**Background**

Assay laboratories add up to four reagents to microplates all day. By hand this is slow, and touching the wells carries liquid from one to the next. We need a benchtop reagent dispenser that doses into standard plates without touching them.

**Goals**

- Four reagents at once, from the laboratory's own 60 mL bottles (28-415 neck), with little left behind.
- Doses from 0.1 to 60 µL. Every outlet reaches every well of 96-, 384- and 1536-well plates, landing within 0.3 mm of the well's centre.
- Plates to ANSI/SLAS, 127.76 x 85.48 mm, 10.4 to 40 mm high and up to 0.3 kg filled.
- Relative speed of outlets and plate: 200 mm/s along the plate, 100 mm/s across.
- The dosing unit comes off without tools for cleaning and returns within 0.1 mm. Later units may have eight outlets.
- Priming waste leaves through an 8 mm hose.

**Constraints**

- Volume: 40 a year.
- Bench space 600 mm wide and 800 mm deep, hoses included, under a shelf at 850 mm, with any lid open.
- At most 55 kg, carried by two people.
- 230 V mains, at most 200 W; laboratory air on a 6 mm hose; control by PC over USB.
- Near-neutral aqueous reagents. A spill of all four bottles must not reach mains parts.
- Opening or removing any guard that needs no tool must stop all motion. IEC 61010-1 applies.
- A hand leaning with 100 N on the roof or against the front does no harm.
- Parts and outside work: at most 9,000 euros apiece; tooling at most 15,000 euros in total.
- The maker is an instrument firm with machining, sheet-metal, plastics and electronics shops. Moulders, founders, extruders, printing bureaus, sheet formers and coaters are within reach.

**Design reasoning**

**What the plate asks for**

The wells of a 1536-well plate span 105.75 x 69.75 mm between centres. Four outlets at 9 mm pitch stand up to 13.5 mm off the middle, so reaching every well with every outlet takes 66.4 mm each way along the plate and 34.9 mm across. Loading and priming come on top. I allow 2 m/s², which reaches 200 mm/s in 10 mm.

**Move the plate, hold the liquid still**

A gantry could carry the outlets over a resting plate. It would also carry bottles and valves, about 2.5 kg of sloshing load, or drag four feed tubes. A removable unit on a moving carriage is also harder to seat repeatably.

I fix the dosing head in the roof and move the plate. This costs width: the nest with its waste trough is 183 mm long, and with 250 mm of travel it sweeps 433 mm. That fits a housing 510 mm wide.

**Valves instead of syringes**

Dosing 60 µL into 384 wells takes 23 mL, so a 1 mL syringe would refill 23 times per reagent. Air pressure and a micro solenoid valve per reagent avoid that.

Through a 0.19 mm nozzle, water at 1 bar leaves at about 0.7 x 0.028 mm² x 14.1 m/s = 0.28 µL/ms, so 60 µL takes 0.21 s. At 0.1 bar the flow is about 0.09 µL/ms, and 0.1 µL takes 1.1 ms. The operator therefore sets the pressure to suit the dose. All bottles share one regulator, so very small and very large doses do not belong in one run.

**Two stages from one set of pieces**

Each stage has a closed-loop stepper of 0.42 N m. The lower axis moves about 8 kg (an estimate), which needs 16 N before the drag of seals and cables. A belt on a 20-tooth, 2 mm pulley costs less and turns slowly, so about half the torque is left: 0.21 / 0.0064 = 33 N. That would do, but with only twice the force needed, and one of 4,000 encoder counts would be 10 µm.

With a third of the torque left at its higher speed, a 12 x 10 ball screw gives 0.14 x 2π x 0.9 / 0.010 = 79 N, and one count is 2.5 µm. At 200 mm/s it turns 20 times a second.

Two 12 mm rails, 100 mm apart, carry four blocks per stage. In normal running, the worst block of the lower stage sees under 100 N against its 2.84 kN rating. An angular-contact pair takes the thrust at the motor, and the far bearing floats. The lower stage travels 160 mm and the upper 250 mm. Both use the same carriage, motor block and end block, all milled from 6061; dowels locate the motor and end blocks.

**Plate height and grip**

With a fixed seat, a 10.4 mm plate would lie 4 mm further from the nozzles than a standard one, and a 40 mm plate would not fit at all. A lift of 34 mm puts the seat 12.5 to 46.5 mm below the nozzles. Standard and low plates both run about 2.1 mm under them.

The lift carries under 1.5 kg with a plate, or 15 N. With half of its 0.14 N m left and 30% efficiency, the stepper gives 0.07 x 2π x 0.3 / 0.002 = 66 N through a Tr8 x 2 screw, which holds itself without a brake.

Three leaf springs of about 3 N push the plate against fixed lands. Accelerating 0.3 kg takes 0.6 N, so it stays there.

**A head that lifts out**

Two 6 mm dowels, 80 mm apart, locate the head, and two 250 N toggle clamps hold it. Thumb screws would work but take longer. A 50 N tug on the cable, 110 mm above the seat, makes 5.5 N m. The clamps resist 500 N x 45 mm = 22.5 N m about the dock's rear edge.

Bottles lean 25 degrees. Upright, 1 mm of liquid below the dip tube would be 1.1 mL. Leaning, the tube reaches into the low corner and leaves about 0.1 mL, to be tested. The caps are milled acetal. The connector box has lamps for eight channels.

**Keeping 240 mL away from 230 V**

Mains, supply, drives and boards sit between base and bed. The bed is their roof. A basin milled 4 mm deep covers about 0.11 m² and holds some 450 mL. Cables pass through four raised collars outside it. A tray below the nest catches small spills first, and a self-priming pump empties the trough.

Liquid that runs over the roof and down the rear would meet the mains inlet and the fan's slots, which open into the mains bay. A hood of 2 mm sheet, 254 mm wide and open below, therefore reaches 72 mm out over slots, inlet and mains plug, which stands out about 50 mm. It slopes outward and hangs from two of the rear panel's screws. Silicone seals its flange to the panel.

**Frame and skins at forty a year**

A casting needs patterns and still has to be machined; a welded frame needs its faces milled afterwards. I use 6061 tooling plate and sawn bar, bolted and dowelled. A 100 N sideways push, shared by four upper posts as cantilevers, moves the top 0.05 mm.

Injection moulds for housing parts this large would consume the tooling budget. The shells are 3 mm ABS formed over plugs and routed, which asks for draft on the upper shell and generous radii. The smoked acrylic cover is made the same way. Brackets are laser-cut and bent 5052.

**Guards that people open**

The cover stands on two 1.5 N m friction hinges. They have no stop, so a slotted acetal stay ends the swing at 65 degrees. A 30 N pull on the lip loads it with (30 x 0.254 - 3) / 0.065 = 71 N.

The head closes the roof, so it is a guard too. Cover and head each have a coded magnetic switch, in series with the stop button. Drain pump and fan are fed from the same circuit as the drives; straight from the supply, they would run on behind an open guard. An open cover cuts drives, valves, pump and fan but leaves the air on, so the operator can set the regulator against its gauge.

**Bought parts, cables and hoses**

Bought are motors, screws, rails, valves, clamps, switches, air fittings and a 24 V, 200 W supply. The loads add up to about 5 A, or 120 W.

Moving leads and the drain tube run in two drag chains, of 38 and 28 mm radius. The larger is 7.6 times the thickest cable. One umbilical brings air and valve signals to the head. Its plug's hood shuts in the front screw, which as bought needs a 2.5 mm key. A turned stem, glued into its socket through the key's hole, carries an 8 mm knurled knob above the hood. Finger and thumb undo both screws, and cable and air tube keep their room inside.

**Assembly and service**

Base, lower posts and electronics come first, then bed, lower stage, beam, upper stage and lift. Air group and top frame follow, then rear panel and its hood, shells, cover, side panels and clamps. Four screws free each side panel. The head is built on a bench and docked.

**Check against the brief**

- Four 60 mL bottles: met. Residue: to be tested.
- Dose range and 0.3 mm aim: to be tested.
- Reach: met, with at least 105 mm of travel each way along the plate and 75 mm across.
- Plate heights and 0.3 kg: met.
- Speeds: met, with 79 N at 20 turns a second against 16 N and drag.
- Return of the head: met by calculation. With 0.04 mm of dowel play the head can shift and turn, which moves the outlets 0.02 x √(1 + (65 / 40)²) = 0.038 mm either way, so two dockings differ by at most 0.08 mm.
- Removal without tools: met. Two toggle clamps and the cable plug's two knurled screws open by hand.
- Eight outlets: the head's box has the lamps; an eight-outlet unit isn't in the model yet and is to be tested. One row at 9 mm pitch spans 63 mm, but the dock's opening only 62 mm, so it needs two rows or a wider opening.
- Waste hose: met, 8 mm.
- Reagents: PP, acetal, PPS, EPDM and 316 steel suit near-neutral water; feed tube material and valve seals must still be specified.
- Width: met, 512 mm over the screw heads. Depth: met, about 720 mm from stop button to the end of the drawn air hose, which leaves 80 mm for its turn. Height: met, about 720 mm with the cover open.
- Mass: met, 48 kg estimated.
- Power: met, 120 W of load takes 150 W from the mains even at 80% efficiency, against 200 W. Air hose and USB: met.
- Spill: inside, the basin's volume is enough, 450 against 240 mL. But the deck reaches past it on both sides, so liquid can land beside it and run over the bed's edge; the bed needs a raised rim before release. Liquid that runs over the roof and down the rear meets the hood over mains inlet and fan slots; whether it stays off them is to be tested, as is the way down the front corners, whose baffled vent slots open into the mains bay.
- Stopping by guards: to be tested for drives, valves, drain pump and fan, which the guards all cut. How warm the electronics get while the fan stands has to be tested too. IEC 61010-1: to be tested.
- Leaning: frame met; the posts are stiffer from the front than sideways, and 100 N on the deck's middle makes about 5.5 MPa, against a yield of some 275 MPa. The formed skins are to be tested.
- Cost: not costed; quotes are needed against 9,000 euros apiece and 15,000 euros of tooling. Formed shells, plate and bar stock, and shared stage pieces serve it.

A weak spot remains. If the wrong plate type is entered, the lift can push the plate against the tip holder. Its rim stands 0.5 mm below the nozzles and takes the contact, and the motor stalls at about 99 N. A sensor that checks the plate's height before the lift rises has to be added; the model has none.

design.py (build123d, millimetres) builds the pieces and their assembly, and ends with product, the parts list, where each made piece names the folder of its shop programs. Its other words: bodies: what moves as one, the first standing still; joins: how the copies of a body hold; joints: a tree, each at 0 in the pose drawn; after: joints that move first; holds_by: the pair that keeps a setting, or hand, or load; stops: copies that meet at the end of a range; loops: pins that close a linkage; couples: gears, screws, belts and cables; cables: drawn only; order: each copy with the way it comes from, and how far; show: about six seconds of the product at work; comes_out: pulls right out; along: threaded on before the wire is fixed; slings: cloth or cord fast to two bodies; bends: pressed aside as the other moves; yearly: how many are made in a year; spec: the ratings, loads, sizes and flows of such a product; drives: what moves each axis; tools: tool points with their payload; unit: two parts of one bought reducer or screw. Part 1 of 5:

FILE: design.py
import functools
import math

from build123d import *

# x runs from the front to the rear, y from the right side to the left.

# ---- Housing
HALF_W, FRONT_X, REAR_X = 255, -275, 275
SKIRT_Z, SEAM_Z, SILL_Z, ROOF_Z = 24, 414, 429, 514
WALL, SEAM_GAP, DRAFT = 3, 0.6, 1.2  # formed shells
CORNER_R, EDGE_R, BOW = 50, 12, 12
SPLIT_X = -200  # joint between front shell and side panels
STEP_X, STEP_R, SILL_W, SILL_R, THROAT_Y = -31, 20, 11, 4.5, 230  # the cover's opening
RIB_X, RIB_Y, RIB_L, RIB_W, RIB_H = 124, 189, 250, 24, 5
CROSS_RIB_X, CROSS_RIB_W, CROSS_RIB_H = 186, 26, 3.5
ROOF_HOLE_Y = 70
SILL_RIB_T, SILL_RIB_W, SILL_RIB_END, SILL_RIB_GLUE, SILL_BOLT_IN, SILL_BOLT_Y = 10, 20, -212, 0.2, 16.5, (70, 200)  # the ribs that join the sill to the front shell
VENT_Z, VENT_PITCH, VENTS, VENT_H, VENT_TIP_X, VENT_FULL_X = 96, 25, 5, 10, -222, -245
VENT_END_Y, STOP_Y, STOP_Z, PANEL_BORE = 180, 150, 350, 22.4  # the slots' inner ends, and the stop button on the front at the left
GROOVE_X, RECESS, RETURN = -186, 5, 14  # side panel: front groove, depth of groove and dimples, rear return
HANDLE_X, HANDLE_Z, HANDLE_L, HANDLE_H, HANDLE_SCREWS = 23.5, 251, 135, 36, 100
FRONT_POST_X, MID_POST_X, REAR_POST_X = -149, 43, 232
LOW_SCREW_Z, MID_SCREW_Z, TOP_SCREW_Z = 50, 339, 474
PANEL_SCREWS = [(FRONT_POST_X, LOW_SCREW_Z), (REAR_POST_X, LOW_SCREW_Z), (MID_POST_X, MID_SCREW_Z), (REAR_POST_X, MID_SCREW_Z)]
LEAN = math.tan(math.radians(DRAFT))
BOW_R = ((HALF_W - CORNER_R) ** 2 + BOW ** 2) / (2 * BOW) + CORNER_R

# ---- Cover
COVER_Z, COVER_SLOPE, COVER_KNEE_X, COVER_BACK_X, COVER_SET_BACK = 432, 10, -72, -42, 2
FRAME_T, FRAME_FRONT_X, NOTCH_X, NOTCH_Y, NOTCH_RIM, LEG_PLAY = 2, -56, -70, 106, 6, 0.5
HINGE_X, HINGE_Y, HINGE_Z, HINGE_L, HINGE_R, LEAF, COVER_OPEN = -32, 204, 523, 42, 8.5, 25.5, 65  # the stay keeps the cover off the head's tubes
COVER_INSIDE = FRAME_T + LEG_PLAY + WALL
STAY_X, STAY_TOP_Z, STAY_PIN_Z, STAY_W, STAY_T, STAY_HOLE = -100, 484, 404, 15, 5, 5.3  # slotted stay inside the left wall: 70 N when 30 N on the lip overcome the hinges
STAY_PIN_D, STAY_PIN_L, STAY_BLOCK, STAY_BRACKET_T, STAY_BOLT_X, STAY_BOLT_Y = 5, 6, (32, 11, 12), 3, 10, 216  # its shoulder screws, its block on the cover and its bracket on the bed
STAY_Y = HALF_W - COVER_INSIDE - (STAY_TOP_Z - SEAM_Z) * LEAN - STAY_BLOCK[1]  # the block's inner face
HINGE_HOLE_X, HINGE_HOLE_Y = 16, 11
LIP_Z, LIP_L, LIP_W, LIP_T, LIP_GLUE = 448, 76, 12, 6, 0.2  # finger lip on the cover's front
LATCH_X, LATCH_Y, LATCH_Z, LATCH_W, LATCH_T = -182, 238, 448, 46, 4  # interlock switch and its bracket
LATCH_H, LATCH_HOLES = (-34, 24), [(-11, 12), (11, 12), (11, -29)]
MAGNET, MAGNET_HOLE_X, NYLON_T = (36, 14, 5), 11, 0.5  # the switches' actuator, and the washers between screw heads and acrylic

# ---- Frame
FRAME_Y, FRAME_FRONT, FRAME_REAR = HALF_W - WALL - RECESS, -235, 266
BASE_Z, BASE_T, BED_Z, BED_T, DECK_T = 25, 15, 272, 12, 12
BASE_TOP, BED_TOP, DECK_TOP = BASE_Z + BASE_T, BED_Z + BED_T, ROOF_Z - WALL
DECK_Z, DECK_Y, DECK_FRONT, DECK_REAR = DECK_TOP - DECK_T, 240, -25, 66
POST_W, UPPER_POST_D, POST_BOLT_X, LOWER_BOLT_Y, UPPER_BOLT_Y = 40, 20, 12, 217, 234
SIDE_RAIL_Y, SIDE_RAIL_X, SIDE_RAIL_T = 210, (30, 55, 222, 242), 10
FOOT_X, FOOT_Y = (FRONT_POST_X, REAR_POST_X), 224
SHELL_RIB_T, SHELL_RIB_X, SHELL_RIB_Y, POST_PIN_L = 10, -222, 85, 18
SHELL_SPACER_D, SHELL_SPACER_L, SPACER_SEAT_D, SPACER_SEAT = 8, 8, 7.9, 4.3  # the upper shell's spacers are pressed into the posts
PANEL_T, PANEL_TOP, PANEL_BOLT_Y = 2, 430, (-150, 0, 150)
BED_HOLES, BED_HOLE_D, COLLAR_H = [(218, -100), (218, 55), (80, -200), (-180, 170)], 36, 6  # cable ways, outside the basin and beside the electrics
BASIN_X, BASIN_Y, BASIN_DEPTH, BASIN_R = (-200, 190), (-170, 198), 4, 5.5  # it holds 450 mL; the head carries 240
GUTTER_X, GUTTER_Y = (105, FRAME_REAR - 4), (-207, -195, -160)  # its arm round the drain pump and under the drain union

# ---- The two stages: along each, u = 0 is the screw's shoulder at the motor end
ROW_THREAD, SWEEP_THREAD, SCREW_D, LEAD, SCREW_W = 220, 310, 12, 10, 24
ROW_RAIL, SWEEP_RAIL, RAIL_V, RAIL_PITCH, RAIL_H, BLOCK_H = 260, 350, 50, 25, 8, 13
BLOCK_U, BLOCK_HOLE_U, BLOCK_HOLE_V = 30, 7.5, 10  # MGN12C
CARRIAGE_L, CARRIAGE_V, CARRIAGE_TOP, TUNNEL_V, TUNNEL_W = 100, 64, 58, 36, 51
WEB_U, WEB_T, NUT_D, NUT_PCD = -36, 30, 24, 32
PAD_U, SIDE_HOLES_W = 12, (25, 41)
MOTOR_U, MOTOR_BLOCK_V, MOTOR_BLOCK_H, WINDOW_U, WINDOW_V = 64, 31, 48, (19, 54), 25
MOTOR_BOLTS = [(u, s * 24.5) for u in (9.5, 58) for s in (-1, 1)]
NEMA17, NEMA14, PILOT_D = 31, 26, 22
FIXED_D, FIXED_W, RETAINER_T, RETAINER_V, RETAINER_W = 26, 8, 3, 8, 19  # 7000 bearings
NIP = 0.3  # the pair stands out of its seat by this much; its width may be 0.24 under
PIN_D, PIN_L, RAIL_PIN_H, MOTOR_PINS, END_PIN_V, UPRIGHT_PIN = 3, 10, 2.5, [(25, 28), (48, -28)], 45, (30, 33)  # dowels that locate rails, blocks and upright
PIN_DEPTH, BEAM_PIN_D = PIN_L / 2 + 1, 5
SLOT_PLAY, SLOT_RUN = 0.03, 1  # what is screwed down on two dowels takes the second in a slot: its play across, and its run along the pins' line
END_T, END_H, END_BOLT_V, FLOAT_D, BUMPER, BUMPER_W = 12, 40, 30, 22, 8, 28  # 608 bearing
SENSOR_V, SENSOR_HOLES = 72.5, 19
ROW_X, SWEEP_Y, BEAM_T = 67, 101, 12  # the screws' shoulders
BEAM_X, CARRIAGE_Y = -20, -6
BEAM_Z = BED_TOP + CARRIAGE_TOP
BEAM_TOP = BEAM_Z + BEAM_T
CHAIN_W, CHAIN_H, CHAIN_WALL, CHAIN_PITCH, CHAIN_HOLE, CHAIN_END_L = 28, 10, 1.5, 17, 17, 14  # both drag chains, 25 x 7 inside
CHAIN_STUD_X, CHAIN_STUD_D, CHAIN_STUD_H, CHAIN_EAR = 5, 2, 0.6, (14, 1.2, 5)  # the chain's ears snap over studs on its end brackets
ROW_CHAIN_R, ROW_LINKS, ROW_CHAIN_X, ROW_CHAIN_U, ROW_CHAIN_W = 38, 13, 34, 30, 33
SWEEP_CHAIN_R, SWEEP_LINKS, SWEEP_CHAIN_Y, CHAIN_X, CHAIN_BOLTS_U, CHAIN_BOLT_V = 28, 13, -26, 140, (-135, -45, 45), -59

# ---- Lift and nest: x and y count from the upper carriage's middle, z from the beam's top
LIFT_TRAVEL, LIFT_RAIL, LIFT_RAIL_Y, LIFT_RAIL_Z, LIFT_SCREW_X, LIFT_LEAD = 34, 70, 34, 94, 99, 2
LOW_PLATE_RISE = 4  # the lift stands at a standard plate's height, and rises further for a 1536-well plate, 10.4 high; trough and pushers stay under that plate's top
LIFT_RANGE = [LOW_PLATE_RISE - LIFT_TRAVEL, LOW_PLATE_RISE]
UPRIGHT_T, UPRIGHT_Y, UPRIGHT_Z = 8, 44, (18, 129)
SLIDE_Z, SLIDE_T, SLIDE_BACK_T, SLIDE_BLOCK_Z, TAIL_Y = 59.5, 6.5, 7, 17.5, 10
SHELF_Z, SHELF_T, LIFT_SENSOR_Y, LIFT_SENSOR_Z, VANE_X = 51, 3, 28, 60, 82.5
NEST_X, NEST_Y, SPRING_D, SPRING_WIRE, SPRING_L = -30, 6, 8, 1, 8.5
DRIP_FLOOR, DRIP_T, DRIP_H, DRIP_WALL, DRIP_LAP = 1.5, 2.5, 8, 1.5, 2.3
LEVEL_POINTS = [(-30, -35), (-30, 35), (30, 0)]
PLATE_L, PLATE_W, PLATE_H = 127.76, 85.48, 14.35  # ANSI/SLAS 1-2004 and 2-2004
POCKET_PLAY, NEST_SEAT, NEST_H, NEST_WALL, NEST_END = 1, 8, 15, 8, 110  # the largest standard plate is 0.5 over
LEAD_IN, LEAD_IN_ANGLE, LEVEL_SINK, TROUGH_Y, TROUGH_BOLT_X = 2, 30, 9.4, 92, 24
PUSHER_Y, PUSHER_Z, PUSHER_TOP, PUSHER_SCREW_Z, PUSHER_W, PUSHER_T, PUSHER_R = 41, 10, 18, 4, 10, 0.25, 1
PUSHER_RAMP, PUSHER_FREE = 15, 7  # degrees as it sits, and further when free: 1 at the knee, about 3 N

# ---- Head
DOCK_X, DOCK_Y, DOCK_T, DOCK_PIN_D, DOCK_FIT = 62, 98, 10, 6, 6.04
PIN_LAND, PIN_NOSE = 1.3, 7  # so short a land cannot lock in the head's holes
PIN_COLLAR_D, PIN_COLLAR_H, PIN_SINK = 9, 2, 2.1  # the dock shuts the pins' collars into the deck
HEAD_SWITCH_AT, HEAD_SWITCH, HEAD_SWITCH_HOLE_X, HEAD_SWITCH_GRIP, LEAD_GROOVE = (6, -20), (51, 16, 7), 19, 3.8, 7  # under the dock, 3.5 from its magnet in the head plate
DOCK_BOLTS, DOCK_PINS = [(x, s * 75) for x in (-10, 45) for s in (-1, 1)], [(15, -40), (15, 40)]
HEAD_Z, HEAD_T, HEAD_FRONT, HEAD_REAR, HEAD_Y = DECK_TOP + DOCK_T, 10, -64, 139, 102
HEAD_TOP = HEAD_Z + HEAD_T
GRIP_X, GRIP_Y = 123, 62  # finger slots
TIP_X, TIP_Z, TIP_PITCH, CHANNELS, VALVE_D, HOLDER_H, GUARD_H = -50, 485.5, 9, 4, 6.4, 30, 6  # the guard ends 0.5 below the nozzles
INLET_D, INLET_PITCH, INLET_TOP, VALVE_PIN_Z = 3.5, 0.635, 9, 3.5  # 6-40 port for 1.6 mm tube
HOLDER_BOLTS, HOLDER_PINS, HOLDER_PIN_DEPTH, WIRE_Y = [(-42, -23), (-42, 23)], [(-53, -23), (-53, 23)], 8, 11.5
LEAD_COVER_T, LEAD_COVER_PLAY, LEAD_COVER_BOLTS = 1, 0.1, [(x, s * y) for x, y in ((80, 72), (100, 53)) for s in (-1, 1)]  # their tips show on the head plate
BOTTLE_X, BRACKET_W, BRACKET_T, BRACKET_Y, BRACKET_H = (-13, 50.5), 44, 3, 60, 89
BOTTLE_TILT, TAB_L, CAP_AT, FOOT_HOLE_X, FOOT_HOLE_Y = 25, 55, 30, 13, 86
CAP_T, RING_T, CAP_BOLT_X, PORT_X, NECK_D, NECK_PITCH, GASKET_T, SQUEEZE = 7, 12, 17.5, 5.5, 28, 4.23, 1.5, 0.25
GASKET_D, GASKET_SEAT_D = 29.4, 30  # the cap's ring clamps the gasket's rim
DIP_BEND_Z, DIP_MOUTH = -30, (0, -16, -89)  # the dip tube is set hot to reach the bottle's low corner
NECK_CORE = 25.4  # closure for an SPI 28-415 neck: 6 threads an inch, T 27.13 to 27.64 over the thread, E 24.74 to 25.25 under it
MANIFOLD_X, MANIFOLD_Z, MANIFOLD_D, MANIFOLD_H, MANIFOLD_STUD = 33, 633, 31, 20, 12
POST_D, POST_L, POST_THREAD, STUD_D, STUD_RELIEF, MANIFOLD_TAP, MANIFOLD_BORE = 16, MANIFOLD_Z - HEAD_TOP, 15, 8, 3, 7, 14
PORT_ANGLES, PORT_Z, PORT_FLAT, PORT_FLAT_H = (0, 90, 180, 225, 270), 10, 1, 10  # the first takes the supply
BOX_X, BOX_L, BOX_W, BOX_H, BOX_BOLT_X, BOX_BOLT_Y, PLUG_X, BOX_AIR = 104, 68, 60, 62, 29.5, 20, 110, (121, -21.5)
BOX_TOP_T, BOX_EDGE_R, LAMPS, LAMP_PITCH, LAMP_Y, LAMP_D = 4, 2, 8, 6, -13.5, 3
DSUB_SHELL, DSUB_WINDOW = (27.5, 10.7), (28.4, 11.6)  # rear shell of size A, MIL-DTL-24308, up to 0.25 over
BOX_SINK, SCREEN_SCREW_AT, JACK_POST_H, UMBILICAL_D = 4.5, (128, 4), 6, 10
JACK_SEAT, JACK_L, JACK_HEAD, JACK_RISE = 21, 17.5, (7, 3.5), 5  # the hood's captive screws let go after 3.5 of their rise
CLAMP_X, CLAMP_Y, CLAMP_BLOCK_X, CLAMP_BLOCK_Y, CLAMP_BLOCK = 17, 110, 10.5, 117, (38, 26, 15)
CLAMP_HOLES = [(a * 8.5, s) for a in (-1, 1) for s in (0, 14)]
ARM_PIN, HANDLE_PIN, KNEE_PIN, LINK_PIN = (0, 11), (-3, 19), (4.6, 13), (16, 5)  # toggle clamp: outward, up

# ---- Air and electrics
G18, UNF14, FINE = 9.73, 6.35, 0.907  # G1/8 and 1/4-28 threads and their pitch
GAUGE_X, GAUGE_Y, AIR_WALL_X, AIR_SHELF_Z, AIR_T, AIR_Y = -206, -188, -183, 404, 3, (-220, -102)
AIR_BLOCK, AIR_PORT_Y, REGULATOR_Y, REGULATOR_Z, REGULATOR_PORT, VENT_VALVE_AT, AIR_WAY_Z = (36, 56, 26), 9, -126, 330, -20, (150, -214), 302
PUMP_AT, PUMP_HOLE, PUMP_FOOT, PUMP_PORT_X, PUMP_PORT_Z = (150, -168), (22, 8.5), (27, 13, 4), 26, 22
TRAY_X, TRAY_Y, TRAY_T, TRAY_TOP, TRAY_BOLT_X, TRAY_BOLT_Y = (-120, 205), 192, 3, 61, (-100, 185), 210
SUPPLY_AT, DRIVES_AT, DRIVE_HOLES = (70, 122), [(130, 20), (130, -60), (130, -140)], 109
CONTROLLER_AT, CONTROLLER, VALVE_BOARD_AT, VALVE_BOARD, BOARD_T, SPACER_H = (-32, -115), (150, 120), (-32, 2), (150, 90), 1.6, 8
INLET_AT, EARTH_AT, BOND_AT, FAN_AT, FAN_HOLES, USB_AT = (140, 120), (195, 90), (220, 190), (0, 180), 71.5, (-105, 125)
CONTROLLER_SOCKETS = {"supply": (62, 40), "row power": (62, 24), "sweep power": (62, 8), "lift power": (62, -8), "valve power": (62, -24), "vent valve": (62, -36), "pump": (62, -45),
                      "row step": (42, -49), "sweep step": (19, -49), "lift step": (-19, -49), "usb": (-44, -49), "stop": (44, 50), "interlock": (28, 50), "head switch": (12, 50),
                      "valve data": (-19, 49), "fan": (-38, 49), "pressure": (-53, 49), **{f"sensor {k + 1}": (-64, 39 - 13 * k) for k in range(7)}}
VALVE_SOCKETS = {"power": (58, -28), "data": (-19, -34), "head": (40, 32)}
SOCKET_AT, AIR_IN_AT, DRAIN_AT = (-180, 238), (-215, 328), (-187, 316)

PITCH = {2: 0.4, 3: 0.5, 4: 0.7, 5: 0.8, 6: 1, 8: 1.25, G18: FINE, UNF14: FINE, NECK_D: NECK_PITCH}
CORE = {2: 1.6, 3: 2.5, 4: 3.3, 5: 4.2, 6: 5, 8: 6.8, G18: 8.8, UNF14: 5.5, NECK_D: NECK_CORE}
CLEAR = {3: 3.4, 4: 4.5, 5: 5.5, 6: 6.6}
SINK = {3: 6, 4: 8, 5: 9.5, 6: 11}
TIGHT = {3: 2.99, 5: 4.98, 6: 5.98}  # reamed holes that hold an m6 dowel
INSERT_D, SMALL_INSERT_D, INSERT_L = 6, 5, 8  # M5 and M4 inserts in plastics
LOW, HIGH = (Align.CENTER, Align.CENTER, Align.MIN), (Align.CENTER, Align.CENTER, Align.MAX)
UP, DOWN, FRONT, REAR, RIGHT, LEFT = (0, 0, 1), (0, 0, -1), (-1, 0, 0), (1, 0, 0), (0, -1, 0), (0, 1, 0)
SIDES = (-1, 1)


# ---- Features
def facing(point, way):
    """A place on a face whose outward normal is way."""
    return Plane(point, z_dir=way).location


def on(points, z, way=UP):
    return [facing((x, y, z), way) for x, y in points]


def grid(a, b, at=(0, 0)):
    return [(at[0] + i * a, at[1] + k * b) for i in SIDES for k in SIDES]


def drill(places, d, depth):
    with Locations(*places):
        Cylinder(d / 2, depth, align=HIGH, mode=Mode.SUBTRACT)


def tap(places, size, depth):
    """A blind thread, drilled three pitches deeper."""
    drill(places, size, depth)
    drill(places, CORE[size], depth + 3 * PITCH[size])


def counterbore(places, size, depth, sink):
    drill(places, CLEAR[size], depth)
    drill(places, SINK[size], sink)


def seat(place, d, depth):
    """A bore with a lead-in of 0.5."""
    drill([place], d, depth)
    with Locations(place):
        Cone(d / 2, d / 2 + 0.5, 0.5, align=HIGH, mode=Mode.SUBTRACT)


def pin_slot(pins, d):
    """The slot for the second of two dowels. It points at the first, so it clocks the piece whatever their distance."""
    (x0, y0), (x1, y1) = pins
    with BuildSketch() as slot:
        with Locations((x1, y1)):
            SlotCenterToCenter(SLOT_RUN, d + SLOT_PLAY, rotation=math.degrees(math.atan2(y1 - y0, x1 - x0)))
    return slot.sketch


def hole_and_slot(pins, d, z0, z1):
    drill(on(pins[:1], z1), d, z1 - z0)
    extrude(Pos(0, 0, z0) * pin_slot(pins, d), z1 - z0, dir=UP, mode=Mode.SUBTRACT)


def block(x, y, z, radius=0, mode=Mode.ADD):
    """A block between the given bounds, its upright edges rounded."""
    w, d = abs(x[1] - x[0]), abs(y[1] - y[0])
    with BuildSketch(Plane.XY.offset(min(z))) as outline:
        with Locations((sum(x) / 2, sum(y) / 2)):
            RectangleRounded(w, d, radius) if radius else Rectangle(w, d)
    extrude(outline.sketch, abs(z[1] - z[0]), mode=mode)


def span(half, at=0):
    return at - half, at + half


def rod(d, z0, z1, mode=Mode.ADD):
    with Locations((0, 0, (z0 + z1) / 2)):
        Cylinder(d / 2, abs(z1 - z0), mode=mode)


def hexagon(flats, z0, z1, mode=Mode.ADD):
    with BuildSketch(Plane.XY.offset(z0)) as outline:
        RegularPolygon(flats / 2, 6, major_radius=False)
    extrude(outline.sketch, z1 - z0, mode=mode)


def turned(*profile):
    """A body of revolution about z from (radius, z) corners."""
    with BuildPart() as part:
        with BuildSketch(Plane.XZ):
            with BuildLine():
                Polyline(*profile, close=True)
            make_face()
        revolve(axis=Axis.Z)
    return part.part


def fold(plane, line, thick, radius, extent):
    """Sheet bent along line, its middle in plane, with that inside radius; extent runs along the plane's normal."""
    with BuildSketch(plane.offset(extent[0])) as section:
        with BuildLine():
            FilletPolyline(*line, radius=radius + thick / 2)
        trace(line_width=thick)
    extrude(section.sketch, extent[1] - extent[0], dir=plane.z_dir)


# ---- Shells
def plan(inset, rear=REAR_X):
    """The housing seen from above, inset from its outside."""
    half, tip = HALF_W - inset, FRONT_X + inset
    bow_r = BOW_R - inset
    end = tip + bow_r - math.sqrt(bow_r ** 2 - half ** 2)
    with BuildSketch() as outline:
        with BuildLine():
            ThreePointArc((end, half), (tip, 0), (end, -half))
            Polyline((end, -half), (rear - inset, -half), (rear - inset, half), (end, half))
        make_face()
        fillet(outline.vertices().group_by(Axis.X)[0], CORNER_R - inset)
        if rear == REAR_X:
            fillet(outline.vertices().group_by(Axis.X)[-1], EDGE_R - inset)
    return outline.sketch


def roof_rib(length, width, height, inset):
    less = inset * math.tan(math.radians(45 / 2))
    with BuildPart() as rib:
        with BuildSketch():
            RectangleRounded(length - 2 * less, width - 2 * less, width / 2 - 2 - less)
        extrude(amount=height, taper=45)
        fillet(rib.faces().sort_by(Axis.Z)[-1].edges(), 6 - inset)
    return rib.part


def upper_form(inset, below=0):
    """The upper shell as a solid, inset from its outside and carried on below the seam."""
    top, sill = ROOF_Z - SEAM_Z - inset, SILL_Z - SEAM_Z - inset
    foot = STEP_X + inset - (top - sill) * LEAN
    with BuildPart() as form:
        extrude(Pos(0, 0, -below) * plan(inset - below * LEAN), top + below, taper=DRAFT)
        fillet(form.faces().sort_by(Axis.Z)[-1].edges(), EDGE_R - inset)
        with BuildSketch(Plane.XZ) as step:
            Polygon((-400, sill), (foot, sill), (foot + 200 * LEAN, sill + 200), (-400, sill + 200), align=None)
            fillet(step.vertices().group_by(Axis.Y)[0].sort_by(Axis.X)[-1], STEP_R + inset)
        extrude(amount=300, both=True, mode=Mode.SUBTRACT)
        cut = [f for f in form.faces() if (box := f.bounding_box()).size.Y > 400 and box.max.X < STEP_X + inset + 0.1 and box.min.Z > sill - 0.1]
        fillet([e for f in cut for e in f.edges() if sum(e in g.edges() for g in cut) == 1], SILL_R - inset)
        with Locations(*[(RIB_X, s * RIB_Y, top) for s in SIDES]):
            add(roof_rib(RIB_L, RIB_W, RIB_H, inset))
        with Locations(Location((CROSS_RIB_X, 0, top), (0, 0, 90))):
            add(roof_rib(2 * RIB_Y + 4, CROSS_RIB_W, CROSS_RIB_H, inset))
    return form.part


def upper_window():
    """What is routed out of the upper shell: the cover's opening and the notches for dock and clamp blocks."""
    with BuildSketch() as window:
        add(plan(SILL_W, STEP_X - STEP_R - 4 + SILL_W))
        with Locations((STEP_X + SILL_R, 0)):
            Rectangle(60, 2 * THROAT_Y, align=(Align.MAX, Align.CENTER))
        fillet([v for v in window.vertices() if v.X > STEP_X or (v.X > SPLIT_X and abs(v.Y) > THROAT_Y + 1)], 8.5)
    with BuildSketch() as notch:
        RectangleRounded(2 * DOCK_X + 4, 2 * DOCK_Y + 4, 3.5)
        with Locations((CLAMP_BLOCK_X, 0)):
            RectangleRounded(CLAMP_BLOCK[0] + 3, 2 * CLAMP_BLOCK_Y + CLAMP_BLOCK[1] + 3, 3.5)
    return window.sketch, notch.sketch


def hinge_holes(leaf):
    """leaf: 1 on the roof, -1 on the cover."""
    return [(HINGE_X + leaf * HINGE_HOLE_X, s * HINGE_Y + k * HINGE_HOLE_Y) for s in SIDES for k in SIDES]


TOP_SCREW_Y = HALF_W - (TOP_SCREW_Z - SEAM_Z) * LEAN
ROOF_HOLES = [(REAR_POST_X, s * ROOF_HOLE_Y) for s in SIDES]


def make_upper_shell():
    top = ROOF_Z - SEAM_Z
    window, notch = upper_window()
    with BuildPart() as shell:
        add(upper_form(0))
        add(upper_form(WALL, 8), mode=Mode.SUBTRACT)
        extrude(window, top + 10, mode=Mode.SUBTRACT)
        extrude(Pos(0, 0, top - 10) * notch, 20, mode=Mode.SUBTRACT)
        drill(on(hinge_holes(1), top), CLEAR[4], WALL + 1)
        drill(on(ROOF_HOLES, top), 7, WALL + 1)
        drill([facing((MID_POST_X, s * HALF_W, TOP_SCREW_Z - SEAM_Z), (0, s, 0)) for s in SIDES], CLEAR[4], 8)
    return shell.part


def front_form(inset, beyond=0):
    """The front shell as a solid; z = 0 is its lower edge."""
    with BuildPart() as form:
        extrude(Pos(0, 0, -beyond) * plan(inset, SPLIT_X + inset + beyond), SEAM_Z - SEAM_GAP - SKIRT_Z + 2 * beyond)
    return form.part


def vent_outline():
    """One slot seen from the side: it runs out to a point on the corner."""
    with BuildSketch() as slot:
        with BuildLine():
            Polyline((VENT_FULL_X, VENT_H / 2), (FRONT_X - 5, VENT_H / 2), (FRONT_X - 5, -VENT_H / 2), (VENT_FULL_X, -VENT_H / 2))
            TangentArc((VENT_FULL_X, -VENT_H / 2), (VENT_TIP_X + 2, 0), tangent=(1, 0))
            TangentArc((VENT_FULL_X, VENT_H / 2), (VENT_TIP_X + 2, 0), tangent=(1, 0))
        make_face()
        fillet(slot.vertices().sort_by(Axis.X)[-1], 1.6)
    return slot.sketch


VENT_LEVELS = [VENT_Z - SKIRT_Z + k * VENT_PITCH for k in range(VENTS)]


STOP_SEAT = Location((FRONT_X + BOW_R, 0, STOP_Z), (0, 0, -math.degrees(math.asin(STOP_Y / BOW_R)))) * facing((-BOW_R, 0, 0), FRONT)


def corner_vents():
    """One slot on each corner, as solids."""
    with BuildPart() as slots:
        extrude(Plane.XZ * vent_outline(), HALF_W + 5, both=True)
        with BuildSketch(Plane.YZ) as ends:
            for s in SIDES:
                SlotCenterPoint((s * HALF_W, 0), (s * (VENT_END_Y + VENT_H / 2), 0), VENT_H)
        extrude(ends.sketch, FRONT_X - 5, mode=Mode.INTERSECT)
    return slots.part


def make_front_shell():
    vents = corner_vents()
    with BuildPart() as shell:
        add(front_form(0))
        add(front_form(WALL, 5), mode=Mode.SUBTRACT)
        with Locations(*[(0, 0, z) for z in VENT_LEVELS]):
            add(vents, mode=Mode.SUBTRACT)
        drill([Pos(0, 0, -SKIRT_Z) * STOP_SEAT], PANEL_BORE, WALL + 1)
    return shell.part


CORNER_X = FRONT_X + BOW + CORNER_R  # middle of the front corners
BAFFLE_T = 2
BAFFLE_IN = WALL + BAFFLE_T / 2
BAFFLE = (Plane.XY, [(x, s * (HALF_W - BAFFLE_IN)) for s in SIDES for x in (SPLIT_X - 1, CORNER_X - CORNER_R + BAFFLE_IN + 4)[::-s]], BAFFLE_T, CORNER_R - BAFFLE_IN - BAFFLE_T / 2)
BAFFLE_Z = VENT_Z - 20


def make_vent_baffle():  # air passes over and under it
    with BuildPart() as baffle:
        fold(*BAFFLE, (0, (VENTS - 1) * VENT_PITCH + 2 * (VENT_Z - BAFFLE_Z)))
    return baffle.part


SHELL_RIB_BOLTS = [(SHELL_RIB_X, s * SHELL_RIB_Y) for s in SIDES]


def make_shell_rib():
    with BuildPart() as rib:
        extrude(plan(WALL, SPLIT_X), SHELL_RIB_T)
        block((FRONT_X - 10, SHELL_RIB_X + 14), span(190), (0, SHELL_RIB_T), 5, Mode.INTERSECT)
        drill(on(SHELL_RIB_BOLTS, SHELL_RIB_T), INSERT_D, SHELL_RIB_T)  # inserts in the lower rib, screws through the upper
    return rib.part


SILL_BOLTS = [(FRONT_X + BOW_R - math.sqrt((BOW_R - SILL_BOLT_IN) ** 2 - y ** 2), s * y) for s in SIDES for y in SILL_BOLT_Y]
SILL_JOINT_Z = SEAM_Z - SEAM_GAP


def make_sill_rib():  # one is glued into the front shell's top edge and one into the sill
    inset = WALL + SILL_RIB_GLUE
    with BuildPart() as rib:
        with BuildSketch() as outline:
            add(plan(inset, SPLIT_X + CORNER_R))
            add(plan(inset + SILL_RIB_W, 0), mode=Mode.SUBTRACT)
            with Locations((SILL_RIB_END, 0)):
                Rectangle(2 * CORNER_R, 2 * HALF_W, align=(Align.MIN, Align.CENTER), mode=Mode.SUBTRACT)
        extrude(outline.sketch, SILL_RIB_T, dir=UP)
        drill(on(SILL_BOLTS, SILL_RIB_T), SMALL_INSERT_D, SILL_RIB_T)  # inserts in the lower rib, screws through the upper
    return rib.part


def panel_form(side, inset, beyond=0):
    """A side panel as a solid: y = 0 is its outer face, z = 0 its lower edge; side is -1 on the right."""
    less, front, rear = inset * math.tan(math.radians(30)), SPLIT_X + 1 - beyond, REAR_X - inset
    ramp = RECESS / math.tan(math.radians(60))
    with BuildPart() as form:
        with BuildSketch(Plane.XY.offset(-beyond)) as section:
            with BuildLine():
                Polyline([(x, -side * depth) for x, depth in ((front, RECESS + inset), (GROOVE_X - ramp + less, RECESS + inset), (GROOVE_X + less, inset), (rear, inset),
                                                              (rear, RETURN + beyond), (front, RETURN + beyond))], close=True)
            make_face()
            corner = lambda x: section.vertices().sort_by_distance((x, -side * inset, 0))[0]
            fillet(corner(rear), EDGE_R - inset)
            fillet(corner(GROOVE_X + less), 4 - inset)
        extrude(amount=SEAM_Z - SEAM_GAP - SKIRT_Z + 2 * beyond, dir=UP)
        floor = 5.5 + inset * math.tan(math.radians(45 / 2))
        with Locations(*[facing((x, -side * inset, z - SKIRT_Z), (0, side, 0)) for x, z in PANEL_SCREWS]):
            Cone(floor - 1, floor - 1 + RECESS, RECESS, align=HIGH, mode=Mode.SUBTRACT)
    return form.part


def handle_window():
    with BuildSketch() as window:
        with Locations((HANDLE_X, HANDLE_Z - SKIRT_Z)):
            RectangleRounded(HANDLE_L, HANDLE_H, 1.6)
    return window.sketch


def side_panel(side):
    with BuildPart() as panel:
        add(panel_form(side, 0))
        add(panel_form(side, WALL, 5), mode=Mode.SUBTRACT)
        extrude(Plane.XZ * handle_window(), 10, both=True, mode=Mode.SUBTRACT)
        drill([facing((x, 0, z - SKIRT_Z), (0, side, 0)) for x, z in PANEL_SCREWS], CLEAR[4], RECESS + WALL + 1)
    return panel.part


def make_right_panel():
    return side_panel(-1)


def make_left_panel():
    return side_panel(1)


COVER_H = ROOF_Z - FRAME_T - COVER_Z
FRAME_HALF = HALF_W - (COVER_Z - SEAM_Z) * LEAN  # the frame lies flush with the upper shell


def cover_form(inset, beyond=0):
    """The smoked cover as a solid; z = 0 is its lower edge."""
    top, fall = COVER_H - inset, math.tan(math.radians(COVER_SLOPE))
    knee = COVER_KNEE_X + inset * math.tan(math.radians(COVER_SLOPE / 2))
    with BuildPart() as form:
        extrude(Pos(COVER_SET_BACK, 0, -beyond) * plan(HALF_W - FRAME_HALF + FRAME_T + LEG_PLAY + inset - beyond * LEAN, 50), top + beyond + 5, taper=DRAFT)
        with BuildSketch(Plane.XZ) as side:
            Polygon((-300, -30), (COVER_BACK_X + beyond, -30), (COVER_BACK_X + beyond, top), (knee, top), (-300, top - (knee + 300) * fall), align=None)
            fillet(side.vertices().sort_by_distance((knee, top, 0))[0], 40 - inset)
        extrude(amount=300, both=True, mode=Mode.INTERSECT)
        fillet([e for e in form.edges() if e.bounding_box().min.Z > 20 and (e.center().X < -200 or e.bounding_box().size.Y < 100)], EDGE_R - inset)
    return form.part


def cover_notch():
    with BuildSketch() as notch:
        with Locations((NOTCH_X, 0)):
            RectangleRounded(80, 2 * NOTCH_Y, 8, align=(Align.MIN, Align.CENTER))
    return notch.sketch


def on_cover_wall(x, z):
    """A place on the outside of the cover's left wall."""
    return Location((x, HALF_W - COVER_INSIDE + WALL - (z - SEAM_Z) * LEAN, z), (DRAFT - 90, 0, 0))


MAGNET_SCREWS = [on_cover_wall(LATCH_X + s * MAGNET_HOLE_X, LATCH_Z) for s in SIDES]
STAY_SCREWS = [on_cover_wall(STAY_X + s * STAY_BOLT_X, STAY_TOP_Z) for s in SIDES]


def make_cover():
    with BuildPart() as cover:
        add(cover_form(0))
        add(cover_form(WALL, 5), mode=Mode.SUBTRACT)
        extrude(cover_notch(), COVER_H + 1, mode=Mode.SUBTRACT)
        drill(on(hinge_holes(-1), COVER_H), CLEAR[4], WALL + 1)
        drill([Pos(0, 0, -COVER_Z) * at * Pos(0, 0, 0.5) for at in MAGNET_SCREWS + STAY_SCREWS], CLEAR[3], WALL + 1)
    return cover.part


LIP_INSET = (LIP_Z - SEAM_Z) * LEAN + FRAME_T + LEG_PLAY - LIP_GLUE
LIP = Location((FRONT_X + COVER_SET_BACK + LIP_INSET, 0, LIP_Z), (0, DRAFT, 0))


def make_cover_lip():  # its back follows the cover's bow
    r = BOW_R - LIP_INSET
    with BuildPart() as lip:
        with BuildSketch() as outline:
            with Locations((r, 0)):
                Circle(r + LIP_W)
                Circle(r, mode=Mode.SUBTRACT)
            Rectangle(4 * LIP_W, LIP_L, mode=Mode.INTERSECT)
            fillet(outline.vertices().group_by(Axis.X)[0], 8)
        extrude(amount=LIP_T)
    return lip.part


FRAME_MID, FRAME_LEG, FRAME_BACK_X = COVER_H + FRAME_T / 2, FRAME_HALF - FRAME_T / 2, STEP_X - 1.2
COVER_FRAME = (Plane.YZ, [(-FRAME_LEG, 0), (FRAME_MID * LEAN - FRAME_LEG, FRAME_MID), (FRAME_LEG - FRAME_MID * LEAN, FRAME_MID), (FRAME_LEG, 0)], FRAME_T, EDGE_R - FRAME_T)


def make_cover_frame():  # its outer edges are broken 0.25
    back, top = FRAME_BACK_X, (COVER_H - 1, COVER_H + FRAME_T + 1)
    with BuildPart() as frame:
        fold(*COVER_FRAME, (FRAME_FRONT_X, back))
        with BuildSketch(Plane.XZ) as corner:  # the legs follow the curve of the opening
            Polygon((-100, -1), (back - COVER_H * LEAN, -1), (back, COVER_H - EDGE_R), (back, 100), (-100, 100), align=None)
            fillet(corner.vertices().group_by(Axis.Y)[0].sort_by(Axis.X)[-1], STEP_R)
        extrude(amount=300, both=True, mode=Mode.INTERSECT)
        block((NOTCH_X - NOTCH_RIM, FRAME_FRONT_X + 16), span(NOTCH_Y + NOTCH_RIM + 4), (COVER_H, COVER_H + FRAME_T), 12)
        block((FRAME_FRONT_X + 4, back + SILL_R), span(THROAT_Y - 9), (COVER_H, COVER_H + FRAME_T), 2)  # closes the gap to the roof
        extrude(Pos(0, 0, top[0]) * cover_notch(), top[1] - top[0], mode=Mode.SUBTRACT)
        drill(on(hinge_holes(-1), COVER_H + FRAME_T), CLEAR[4], FRAME_T)
    return frame.part


def stay_reach(angle):
    """From the stay's pin on the cover to its fixed pin, with the cover opened by angle."""
    top = Vector(STAY_X - HINGE_X, 0, STAY_TOP_Z - HINGE_Z).rotate(Axis.Y, angle)
    return (top - Vector(STAY_X - HINGE_X, 0, STAY_PIN_Z - HINGE_Z)).length


def make_stay():  # it hangs from its origin; the slot's lower end is the cover's open stop
    first, last = stay_reach(0) - 3, stay_reach(COVER_OPEN) - (STAY_HOLE - STAY_PIN_D) / 2
    with BuildPart() as stay:
        with BuildSketch():
            SlotCenterPoint((0, -(last + 3) / 2), (0, 0), STAY_W)
            SlotCenterPoint((0, -(first + last) / 2), (0, -last), STAY_HOLE, mode=Mode.SUBTRACT)
            Circle(STAY_HOLE / 2, mode=Mode.SUBTRACT)
        extrude(amount=STAY_T)
    return stay.part


def make_stay_block():  # y = 0 is its inner face; its back leans with the cover's wall
    length, depth, height = STAY_BLOCK
    with BuildPart() as bar:
        with BuildSketch(Plane.YZ) as section:
            Polygon((0, -height / 2), (depth + height / 2 * LEAN, -height / 2), (depth - height / 2 * LEAN, height / 2), (0, height / 2), align=None)
        extrude(section.sketch, length / 2, both=True)
        drill([facing((0, 0, 0), RIGHT)], 4, depth + 1)
        drill([Pos(-STAY_X, -STAY_Y, -STAY_TOP_Z) * at for at in STAY_SCREWS], 3, WALL + depth + 1)
    return bar.part


STAY_WALL_Y = STAY_Y - STAY_PIN_L  # the bracket's outer face
STAY_BRACKET = (Plane.YZ, [(STAY_BOLT_Y - 14, STAY_BRACKET_T / 2), *[(STAY_WALL_Y - STAY_BRACKET_T / 2, z) for z in (STAY_BRACKET_T / 2, STAY_PIN_Z + 8 - BED_TOP)]], STAY_BRACKET_T, STAY_BRACKET_T)
STAY_BOLTS = [(STAY_X + s * STAY_BOLT_X, STAY_BOLT_Y) for s in SIDES]


def make_stay_bracket():
    with BuildPart() as bracket:
        fold(*STAY_BRACKET, span(STAY_BOLT_X + 10, STAY_X))
        drill(on(STAY_BOLTS, STAY_BRACKET_T), CLEAR[4], STAY_BRACKET_T)
        drill([facing((STAY_X, STAY_WALL_Y, STAY_PIN_Z - BED_TOP), LEFT)], 4.1, STAY_BRACKET_T)  # the pin's shoulder seats round it
    return bracket.part


# ---- Frame
def post_bolts(xs, y):
    return [(x + k * POST_BOLT_X, s * y) for x in xs for s in SIDES for k in SIDES]


LOWER_BOLTS = post_bolts((FRONT_POST_X, REAR_POST_X), LOWER_BOLT_Y)
UPPER_BOLTS = post_bolts((MID_POST_X, REAR_POST_X), UPPER_BOLT_Y)
POST_PINS = [(x, s * UPPER_BOLT_Y) for x in (MID_POST_X, REAR_POST_X) for s in SIDES]
SIDE_RAIL_BOLTS = [(x, s * SIDE_RAIL_Y) for x in SIDE_RAIL_X for s in SIDES]
FEET = [(x, s * FOOT_Y) for x in FOOT_X for s in SIDES]
TRAY_BOLTS = [(x, s * TRAY_BOLT_Y) for x in TRAY_BOLT_X for s in SIDES]
AIR_BOLTS = [(AIR_WALL_X + 14, y) for y in (AIR_Y[0] + 38, AIR_Y[1] - 10)]
VENT_VALVE_BOLTS = [(VENT_VALVE_AT[0], VENT_VALVE_AT[1] + s * 14) for s in SIDES]
LATCH_BOLTS = [(LATCH_X + x, LATCH_Y - 24) for x in (-14, 4)]
CLAMP_BOLTS = [(CLAMP_BLOCK_X - 12, s * (CLAMP_BLOCK_Y + k * 6)) for s in SIDES for k in SIDES]
HANDLE_BOLTS = [(HANDLE_X + k * HANDLE_SCREWS / 2, s) for s in SIDES for k in SIDES]
PUMP_BOLTS = [(PUMP_AT[0] + s * PUMP_HOLE[0], PUMP_AT[1] + s * PUMP_HOLE[1]) for s in SIDES]
CHAIN_Y = -CARRIAGE_V - CHAIN_H - 2 * ROW_CHAIN_R  # the face that carries the lower drag chain's fixed end
CHAIN_BRACKET_BOLTS = [(ROW_CHAIN_X + s * 7, CHAIN_Y - 17) for s in SIDES]


def frame_outline():
    with BuildSketch() as outline:
        with Locations(((FRAME_FRONT + FRAME_REAR) / 2, 0)):
            Rectangle(FRAME_REAR - FRAME_FRONT, 2 * FRAME_Y)
        fillet(outline.vertices().group_by(Axis.X)[0], 30)
        fillet(outline.vertices().group_by(Axis.X)[-1], 3)
    return outline.sketch


def rail_holes(thread, rail):
    count = (rail - 10) // RAIL_PITCH + 1
    return [(rail_middle(thread, rail) + (k - (count - 1) / 2) * RAIL_PITCH, s * RAIL_V) for s in SIDES for k in range(count)]


def rail_middle(thread, rail):
    return -thread + BUMPER + (thread + 40) / 2


def end_bolts(thread):
    return [(-thread - END_T / 2, s * END_BOLT_V) for s in SIDES]


def rail_pins(thread, rail):
    """Each rail is pushed inward against two."""
    return grid(rail / 2 - 15, RAIL_V - 6 - PIN_D / 2, (rail_middle(thread, rail), 0))


def end_pins(thread):
    return [(-thread - END_T / 2, s * END_PIN_V) for s in SIDES]


def stage_pins(u0, thread, rail):
    return [(u0 + u, v) for u, v in rail_pins(thread, rail) + MOTOR_PINS + end_pins(thread)]


def sensors(thread):
    """Limit, home, limit."""
    return [(u, SENSOR_V) for u in (44 - thread, 76 - thread, 12)]


def sensor_holes(thread):
    return [(u + s * SENSOR_HOLES / 2, v) for u, v in sensors(thread) for s in SIDES]


def stage_holes(u0, thread, rail):
    """The holes that carry one stage, in a plate 12 thick."""
    shifted = lambda points: on([(u0 + u, v) for u, v in points], BED_T)
    tap(shifted(rail_holes(thread, rail) + sensor_holes(thread)), 3, 7.5)
    drill(shifted(MOTOR_BOLTS + end_bolts(thread)), 5, BED_T)
    drill(on(stage_pins(u0, thread, rail), BED_T), TIGHT[PIN_D], PIN_L - RAIL_PIN_H + 1)


def make_base_plate():
    with BuildPart() as base:
        extrude(frame_outline(), BASE_T)
        counterbore(on(LOWER_BOLTS, 0, DOWN), 6, BASE_T, 7)
        counterbore(on(SHELL_RIB_BOLTS, 0, DOWN), 5, BASE_T, 6)
        drill(on(FEET, BASE_T), 8, BASE_T)
        tap(on([*TRAY_BOLTS, BOND_AT], BASE_T), 4, 9)
        tap([facing((FRAME_REAR, y, BASE_T / 2), REAR) for y in PANEL_BOLT_Y], 4, 10)
    return base.part


def basin_outline():
    """What is spilt runs off the pads of rails, blocks, brackets and pump into this."""
    (front, rear), end, neck, chain = BASIN_X, ROW_X - ROW_THREAD - END_T - 3, AIR_WALL_X + 31, CHAIN_Y + 6
    (near, far), (start, union), (outer, moat, inner) = BASIN_Y, GUTTER_X, GUTTER_Y
    with BuildSketch() as basin:
        Polygon((front, AIR_Y[1] + 10), (neck, AIR_Y[1] + 10), (neck, near), (ROW_CHAIN_X - 18, near), (ROW_CHAIN_X - 18, chain), (ROW_CHAIN_X + 18, chain), (ROW_CHAIN_X + 18, near),
                (start, near), (start, moat), (rear - 15, moat), (rear - 15, outer), (union, outer), (union, inner), (rear + 15, inner), (rear + 15, inner + 25), (rear, inner + 25),
                (rear, far), (neck, far), (neck, far - 58), (front, far - 58), align=None)
        with Locations(PUMP_AT):
            Rectangle(2 * PUMP_FOOT[0] + 4, 2 * PUMP_FOOT[1] + 4, mode=Mode.SUBTRACT)
        half = [(ROW_X - 4, RAIL_V - 12), (end + END_T + 6, RAIL_V - 12), (end + END_T + 6, END_BOLT_V - 8), (end, END_BOLT_V - 8)]
        left, right, back = SENSOR_V + 10, -RAIL_V - 12, ROW_X + MOTOR_U + 4
        Polygon(*[(x, -y) for x, y in half], (end, right), (back, right), (back, left), (end, left), *half[::-1], align=None, mode=Mode.SUBTRACT)
        fillet(basin.vertices(), BASIN_R)
    return basin.sketch


def make_bed():  # it roofs the mains bay: its only open holes are the cable ways, which have collars
    with BuildPart() as bed:
        extrude(frame_outline(), BED_T)
        extrude(Pos(0, 0, BED_T - BASIN_DEPTH) * basin_outline(), BASIN_DEPTH, dir=UP, mode=Mode.SUBTRACT)
        stage_holes(ROW_X, ROW_THREAD, ROW_RAIL)
        counterbore(on(LOWER_BOLTS, BED_T), 6, BED_T, 6.5)
        counterbore(on(UPPER_BOLTS, 0, DOWN), 5, BED_T, 6)
        drill(on(SHELL_RIB_BOLTS + POST_PINS, BED_T), 5, BED_T)
        drill(on(AIR_BOLTS + LATCH_BOLTS + STAY_BOLTS + VENT_VALVE_BOLTS + CHAIN_BRACKET_BOLTS, BED_T), 4, BED_T)
        tap(on(PUMP_BOLTS, BED_T), 4, 7.5)
        drill(on(BED_HOLES, BED_T), BED_HOLE_D, BED_T)
        tap([facing((FRAME_REAR, y, BED_T / 2), REAR) for y in PANEL_BOLT_Y], 4, 10)
        tap([facing((x, s * FRAME_Y, BED_T / 2), (0, s, 0)) for x, s in HANDLE_BOLTS], 4, 10)
    return bed.part


def post(depth, z0, z1, bolt, bolt_y, screw, pins=(), spacer=None):
    """y = 0 is the outer face of a post on the left side."""
    with BuildPart() as bar:
        block(span(POST_W / 2), (-depth, 0), (0, z1 - z0))
        ends = [(s * POST_BOLT_X, bolt_y - FRAME_Y) for s in SIDES]
        tap(on(ends, z1 - z0) + on(ends, 0, DOWN), bolt, 16)
        tap([facing((0, 0, screw - z0), LEFT)], 4, 11)
        if spacer:
            tap([facing((0, 0, spacer - z0), LEFT)], 4, 15)
            drill([facing((0, 0, spacer - z0), LEFT)], SPACER_SEAT_D, SPACER_SEAT)
        if pins:
            drill(on(pins, z1 - z0) + on(pins, 0, DOWN), TIGHT[5], POST_PIN_L / 2 + 1)
    return bar.part


def make_lower_post():
    return post(POST_W, BASE_TOP, BED_Z, 6, LOWER_BOLT_Y, LOW_SCREW_Z)

def make_upper_post():
    return post(UPPER_POST_D, BED_TOP, DECK_Z, 5, UPPER_BOLT_Y, MID_SCREW_Z, [(0, UPPER_BOLT_Y - FRAME_Y)], TOP_SCREW_Z)


HEAD_SWITCH_BOLTS, HEAD_MAGNET_BOLTS = ([(HEAD_SWITCH_AT[0] + s * x, HEAD_SWITCH_AT[1]) for s in SIDES] for x in (HEAD_SWITCH_HOLE_X, MAGNET_HOLE_X))
HEAD_SWITCH_X = span(HEAD_SWITCH[0] / 2, HEAD_SWITCH_AT[0])


def make_deck():
    with BuildPart() as deck:
        block((DECK_FRONT, DECK_REAR), span(DECK_Y), (0, DECK_T), 3)
        counterbore(on([p for p in UPPER_BOLTS + SIDE_RAIL_BOLTS if p[0] < DECK_REAR], DECK_T), 5, DECK_T, 6)
        drill(on(DOCK_BOLTS + POST_PINS[:2], DECK_T), 5, DECK_T)
        drill(on(hinge_holes(1) + CLAMP_BOLTS, DECK_T), 4, DECK_T)
        drill(on(DOCK_PINS, DECK_T), TIGHT[DOCK_PIN_D], DECK_T)
        drill(on(DOCK_PINS, DECK_T), PIN_COLLAR_D + 0.5, PIN_SINK)
        drill(on(HEAD_SWITCH_BOLTS, DECK_T), 3, DECK_T)
        block((HEAD_SWITCH_X[1] + 1, DECK_REAR + 10), span(LEAD_GROOVE / 2, HEAD_SWITCH_AT[1]), (DECK_T - LEAD_GROOVE, DECK_T), 3.2, Mode.SUBTRACT)  # the head switch's lead
    return deck.part


def make_rear_rail():
    with BuildPart() as rail:
        block(span(POST_W / 2), span(DECK_Y), (0, DECK_T), 3)
        counterbore(on([(x - REAR_POST_X, y) for x, y in UPPER_BOLTS + SIDE_RAIL_BOLTS if x > DECK_REAR], DECK_T), 5, DECK_T, 6)
        drill(on([(0, y) for _, y in ROOF_HOLES], DECK_T), 5, DECK_T)  # accessory threads
        drill(on([(0, y) for _, y in POST_PINS[2:]], DECK_T), 5, DECK_T)
    return rail.part


def make_side_rail():
    with BuildPart() as rail:
        block((SIDE_RAIL_X[0] - 10, SIDE_RAIL_X[-1] + 10), span(10), (0, SIDE_RAIL_T))
        drill(on([(x, 0) for x in SIDE_RAIL_X], SIDE_RAIL_T), 5, SIDE_RAIL_T)
    return rail.part


REAR_BOLTS = [(y, z) for z in (BASE_Z + BASE_T / 2, BED_Z + BED_T / 2) for y in PANEL_BOLT_Y]
INLET_BOLTS = [(INLET_AT[0] + s * 20, INLET_AT[1]) for s in SIDES]
FAN_BOLTS = grid(FAN_HOLES / 2, FAN_HOLES / 2, FAN_AT)


def make_rear_panel():  # flat: its x is the machine's y, its y the height; its edges are broken 0.25
    with BuildPart() as panel:
        block(span(FRAME_Y - 2), (BASE_Z, PANEL_TOP), (0, PANEL_T), 3)
        drill(on(REAR_BOLTS + FAN_BOLTS + [EARTH_AT], PANEL_T), CLEAR[4], PANEL_T)
        drill(on(INLET_BOLTS, PANEL_T), CLEAR[3], PANEL_T)
        drill(on([USB_AT], PANEL_T), PANEL_BORE, PANEL_T)
        drill(on([SOCKET_AT], PANEL_T), 16.3, PANEL_T)
        drill(on([AIR_IN_AT, DRAIN_AT], PANEL_T), 14.5, PANEL_T)
        block(span(13.75, INLET_AT[0]), span(23.75, INLET_AT[1]), (0, PANEL_T), 1, Mode.SUBTRACT)  # IEC 60320 C14 module
        with BuildSketch():
            for rise in range(-32, 33, 8):  # fan guard
                with Locations((FAN_AT[0], FAN_AT[1] + rise)):
                    SlotOverall(2 * round(math.sqrt(38 ** 2 - rise ** 2)), 5)
        extrude(amount=PANEL_T, mode=Mode.SUBTRACT)
    return panel.part


REAR_HOOD_T, REAR_HOOD_Y, REAR_HOOD_Z, REAR_HOOD_REACH, REAR_HOOD_LIP, REAR_HOOD_SLOPE = 2, (-62, 192), (250, 288), 72, 8, 10  # its lip leaves the fan's screws free
REAR_HOOD_BOLTS = REAR_BOLTS[4:]  # it hangs from two of the panel's screws
REAR_HOOD_EDGE = REAR_HOOD_REACH - REAR_HOOD_T / 2
REAR_HOOD_EDGE_Z = REAR_HOOD_Z[0] - REAR_HOOD_EDGE * math.tan(math.radians(REAR_HOOD_SLOPE))
REAR_HOOD = (Plane.XZ, [(REAR_HOOD_T / 2, REAR_HOOD_Z[1]), (REAR_HOOD_T / 2, REAR_HOOD_Z[0]), (REAR_HOOD_EDGE, REAR_HOOD_EDGE_Z), (REAR_HOOD_EDGE, REAR_HOOD_EDGE_Z - REAR_HOOD_LIP)], REAR_HOOD_T, 2)


def make_rear_hood():  # x = 0 is the rear panel's outer face; silicone seals its flange there, and its edges are broken 0.25
    with BuildPart() as hood:
        fold(*REAR_HOOD, (-REAR_HOOD_Y[1], -REAR_HOOD_Y[0]))
        drill([facing((REAR_HOOD_T, y, z), REAR) for y, z in REAR_HOOD_BOLTS], CLEAR[4], REAR_HOOD_T)
    return hood.part


def board_holes(size, at=(0, 0)):
    return grid(size[0] / 2 - 5, size[1] / 2 - 5, at) + [(at[0], at[1] + s * (size[1] / 2 - 5)) for s in SIDES]


BOARD_BOLTS = board_holes(CONTROLLER, CONTROLLER_AT) + board_holes(VALVE_BOARD, VALVE_BOARD_AT)
DRIVE_BOLTS = [(x + s * DRIVE_HOLES / 2, y) for x, y in DRIVES_AT for s in SIDES]
SUPPLY_BOLTS = grid(75, 25, SUPPLY_AT)
TRAY_H = TRAY_TOP - BASE_TOP
TRAY = (Plane.YZ, [(-TRAY_BOLT_Y - 9, 1.5), (-TRAY_Y, 1.5), (-TRAY_Y, TRAY_H - 1.5), (TRAY_Y, TRAY_H - 1.5), (TRAY_Y, 1.5), (TRAY_BOLT_Y + 9, 1.5)], TRAY_T, 4)


def make_electronics_tray():
    with BuildPart() as tray:
        fold(*TRAY, TRAY_X)
        drill(on(TRAY_BOLTS, TRAY_T) + on(SUPPLY_BOLTS, TRAY_H), CLEAR[4], TRAY_T)
        drill(on(BOARD_BOLTS + DRIVE_BOLTS, TRAY_H), 3, TRAY_T)
    return tray.part


def board(size):
    with BuildPart() as card:
        block(span(size[0] / 2), span(size[1] / 2), (0, BOARD_T))
        drill(on(board_holes(size), BOARD_T), 3.2, BOARD_T)
    return card.part


def make_controller_board():
    return board(CONTROLLER)


def make_valve_board():
    return board(VALVE_BOARD)


# ---- Stage pieces
BLOCKS = grid(BLOCK_U, RAIL_V)
BLOCK_BOLTS = [p for at in BLOCKS for p in grid(BLOCK_HOLE_U, BLOCK_HOLE_V, at)]
PAD_BOLTS, PAD_PINS = grid(PAD_U, RAIL_V), [(0, s * RAIL_V) for s in SIDES]
NUT_BOLTS = grid(NUT_PCD / 2 * math.sqrt(0.5), NUT_PCD / 2 * math.sqrt(0.5), (0, SCREW_W))
MOTOR_HOLES = grid(NEMA17 / 2, NEMA17 / 2, (0, SCREW_W))
RETAINER_HOLES = grid(RETAINER_V, RETAINER_W)
UPRIGHT_PINS = [(s * UPRIGHT_PIN[0], UPRIGHT_PIN[1]) for s in SIDES]
BLOCK_GRIP = 9  # metal under the heads of the block screws


def make_carriage():
    """A bridge on four rail blocks, with the ball nut in its web."""
    with BuildPart() as carriage:
        block(span(CARRIAGE_L / 2), span(CARRIAGE_V), (BLOCK_H, CARRIAGE_TOP), 3)
        block((WEB_U, WEB_U + WEB_T), span(30), (8, BLOCK_H))
        for u in ((-CARRIAGE_L, WEB_U), (WEB_U + WEB_T, CARRIAGE_L)):
            block(u, span(TUNNEL_V), (0, TUNNEL_W), 6.5, Mode.SUBTRACT)
        seat(facing((WEB_U, 0, SCREW_W), FRONT), NUT_D, WEB_T)
        tap([facing((WEB_U, v, w), FRONT) for v, w in NUT_BOLTS], 4, 10)
        counterbore(on(BLOCK_BOLTS, CARRIAGE_TOP), 3, CARRIAGE_TOP - BLOCK_H, CARRIAGE_TOP - BLOCK_H - BLOCK_GRIP)
        tap(on(PAD_BOLTS, CARRIAGE_TOP), 5, 12)
        drill(on(PAD_PINS, CARRIAGE_TOP), TIGHT[BEAM_PIN_D], 10)
        tap([facing((k * PAD_U, s * CARRIAGE_V, w), (0, s, 0)) for s in SIDES for k in SIDES for w in SIDE_HOLES_W], 4, 8.5)
        tap([facing((ROW_CHAIN_U, -CARRIAGE_V, ROW_CHAIN_W + s * CHAIN_HOLE), RIGHT) for s in SIDES], 3, 6)
        drill([facing((u, -CARRIAGE_V, w), RIGHT) for u, w in UPRIGHT_PINS], TIGHT[PIN_D], PIN_DEPTH)
        drill([facing((WEB_U, s * RETAINER_V, SCREW_W + RETAINER_W), FRONT) for s in SIDES], 6.5, WEB_T)  # a driver reaches the retainer's upper screws; the lower pass under the web
    return carriage.part


def make_motor_block():
    with BuildPart() as housing:
        block((NIP, MOTOR_U), span(MOTOR_BLOCK_V), (0, MOTOR_BLOCK_H), 2)
        block(WINDOW_U, span(WINDOW_V), (0, MOTOR_BLOCK_H), 6.5, Mode.SUBTRACT)
        seat(facing((NIP, 0, SCREW_W), FRONT), FIXED_D, 2 * FIXED_W - NIP)  # the retainer bears on the outer rings, never on the block
        drill([facing((0, 0, SCREW_W), FRONT)], PILOT_D, MOTOR_U)  # shoulder for the outer ring, and the NEMA 17 pilot
        drill([facing((0, v, w), FRONT) for v, w in MOTOR_HOLES], 6.5, WINDOW_U[0])  # a driver reaches the motor's screws
        drill([facing((MOTOR_U, v, w), REAR) for v, w in MOTOR_HOLES], CLEAR[3], MOTOR_U - WINDOW_U[1])
        tap([facing((NIP, v, SCREW_W + w), FRONT) for v, w in RETAINER_HOLES], 3, 8)
        counterbore(on(MOTOR_BOLTS, MOTOR_BLOCK_H), 5, MOTOR_BLOCK_H, MOTOR_BLOCK_H - END_H)
        hole_and_slot(MOTOR_PINS, PIN_D, 0, PIN_DEPTH)
    return housing.part
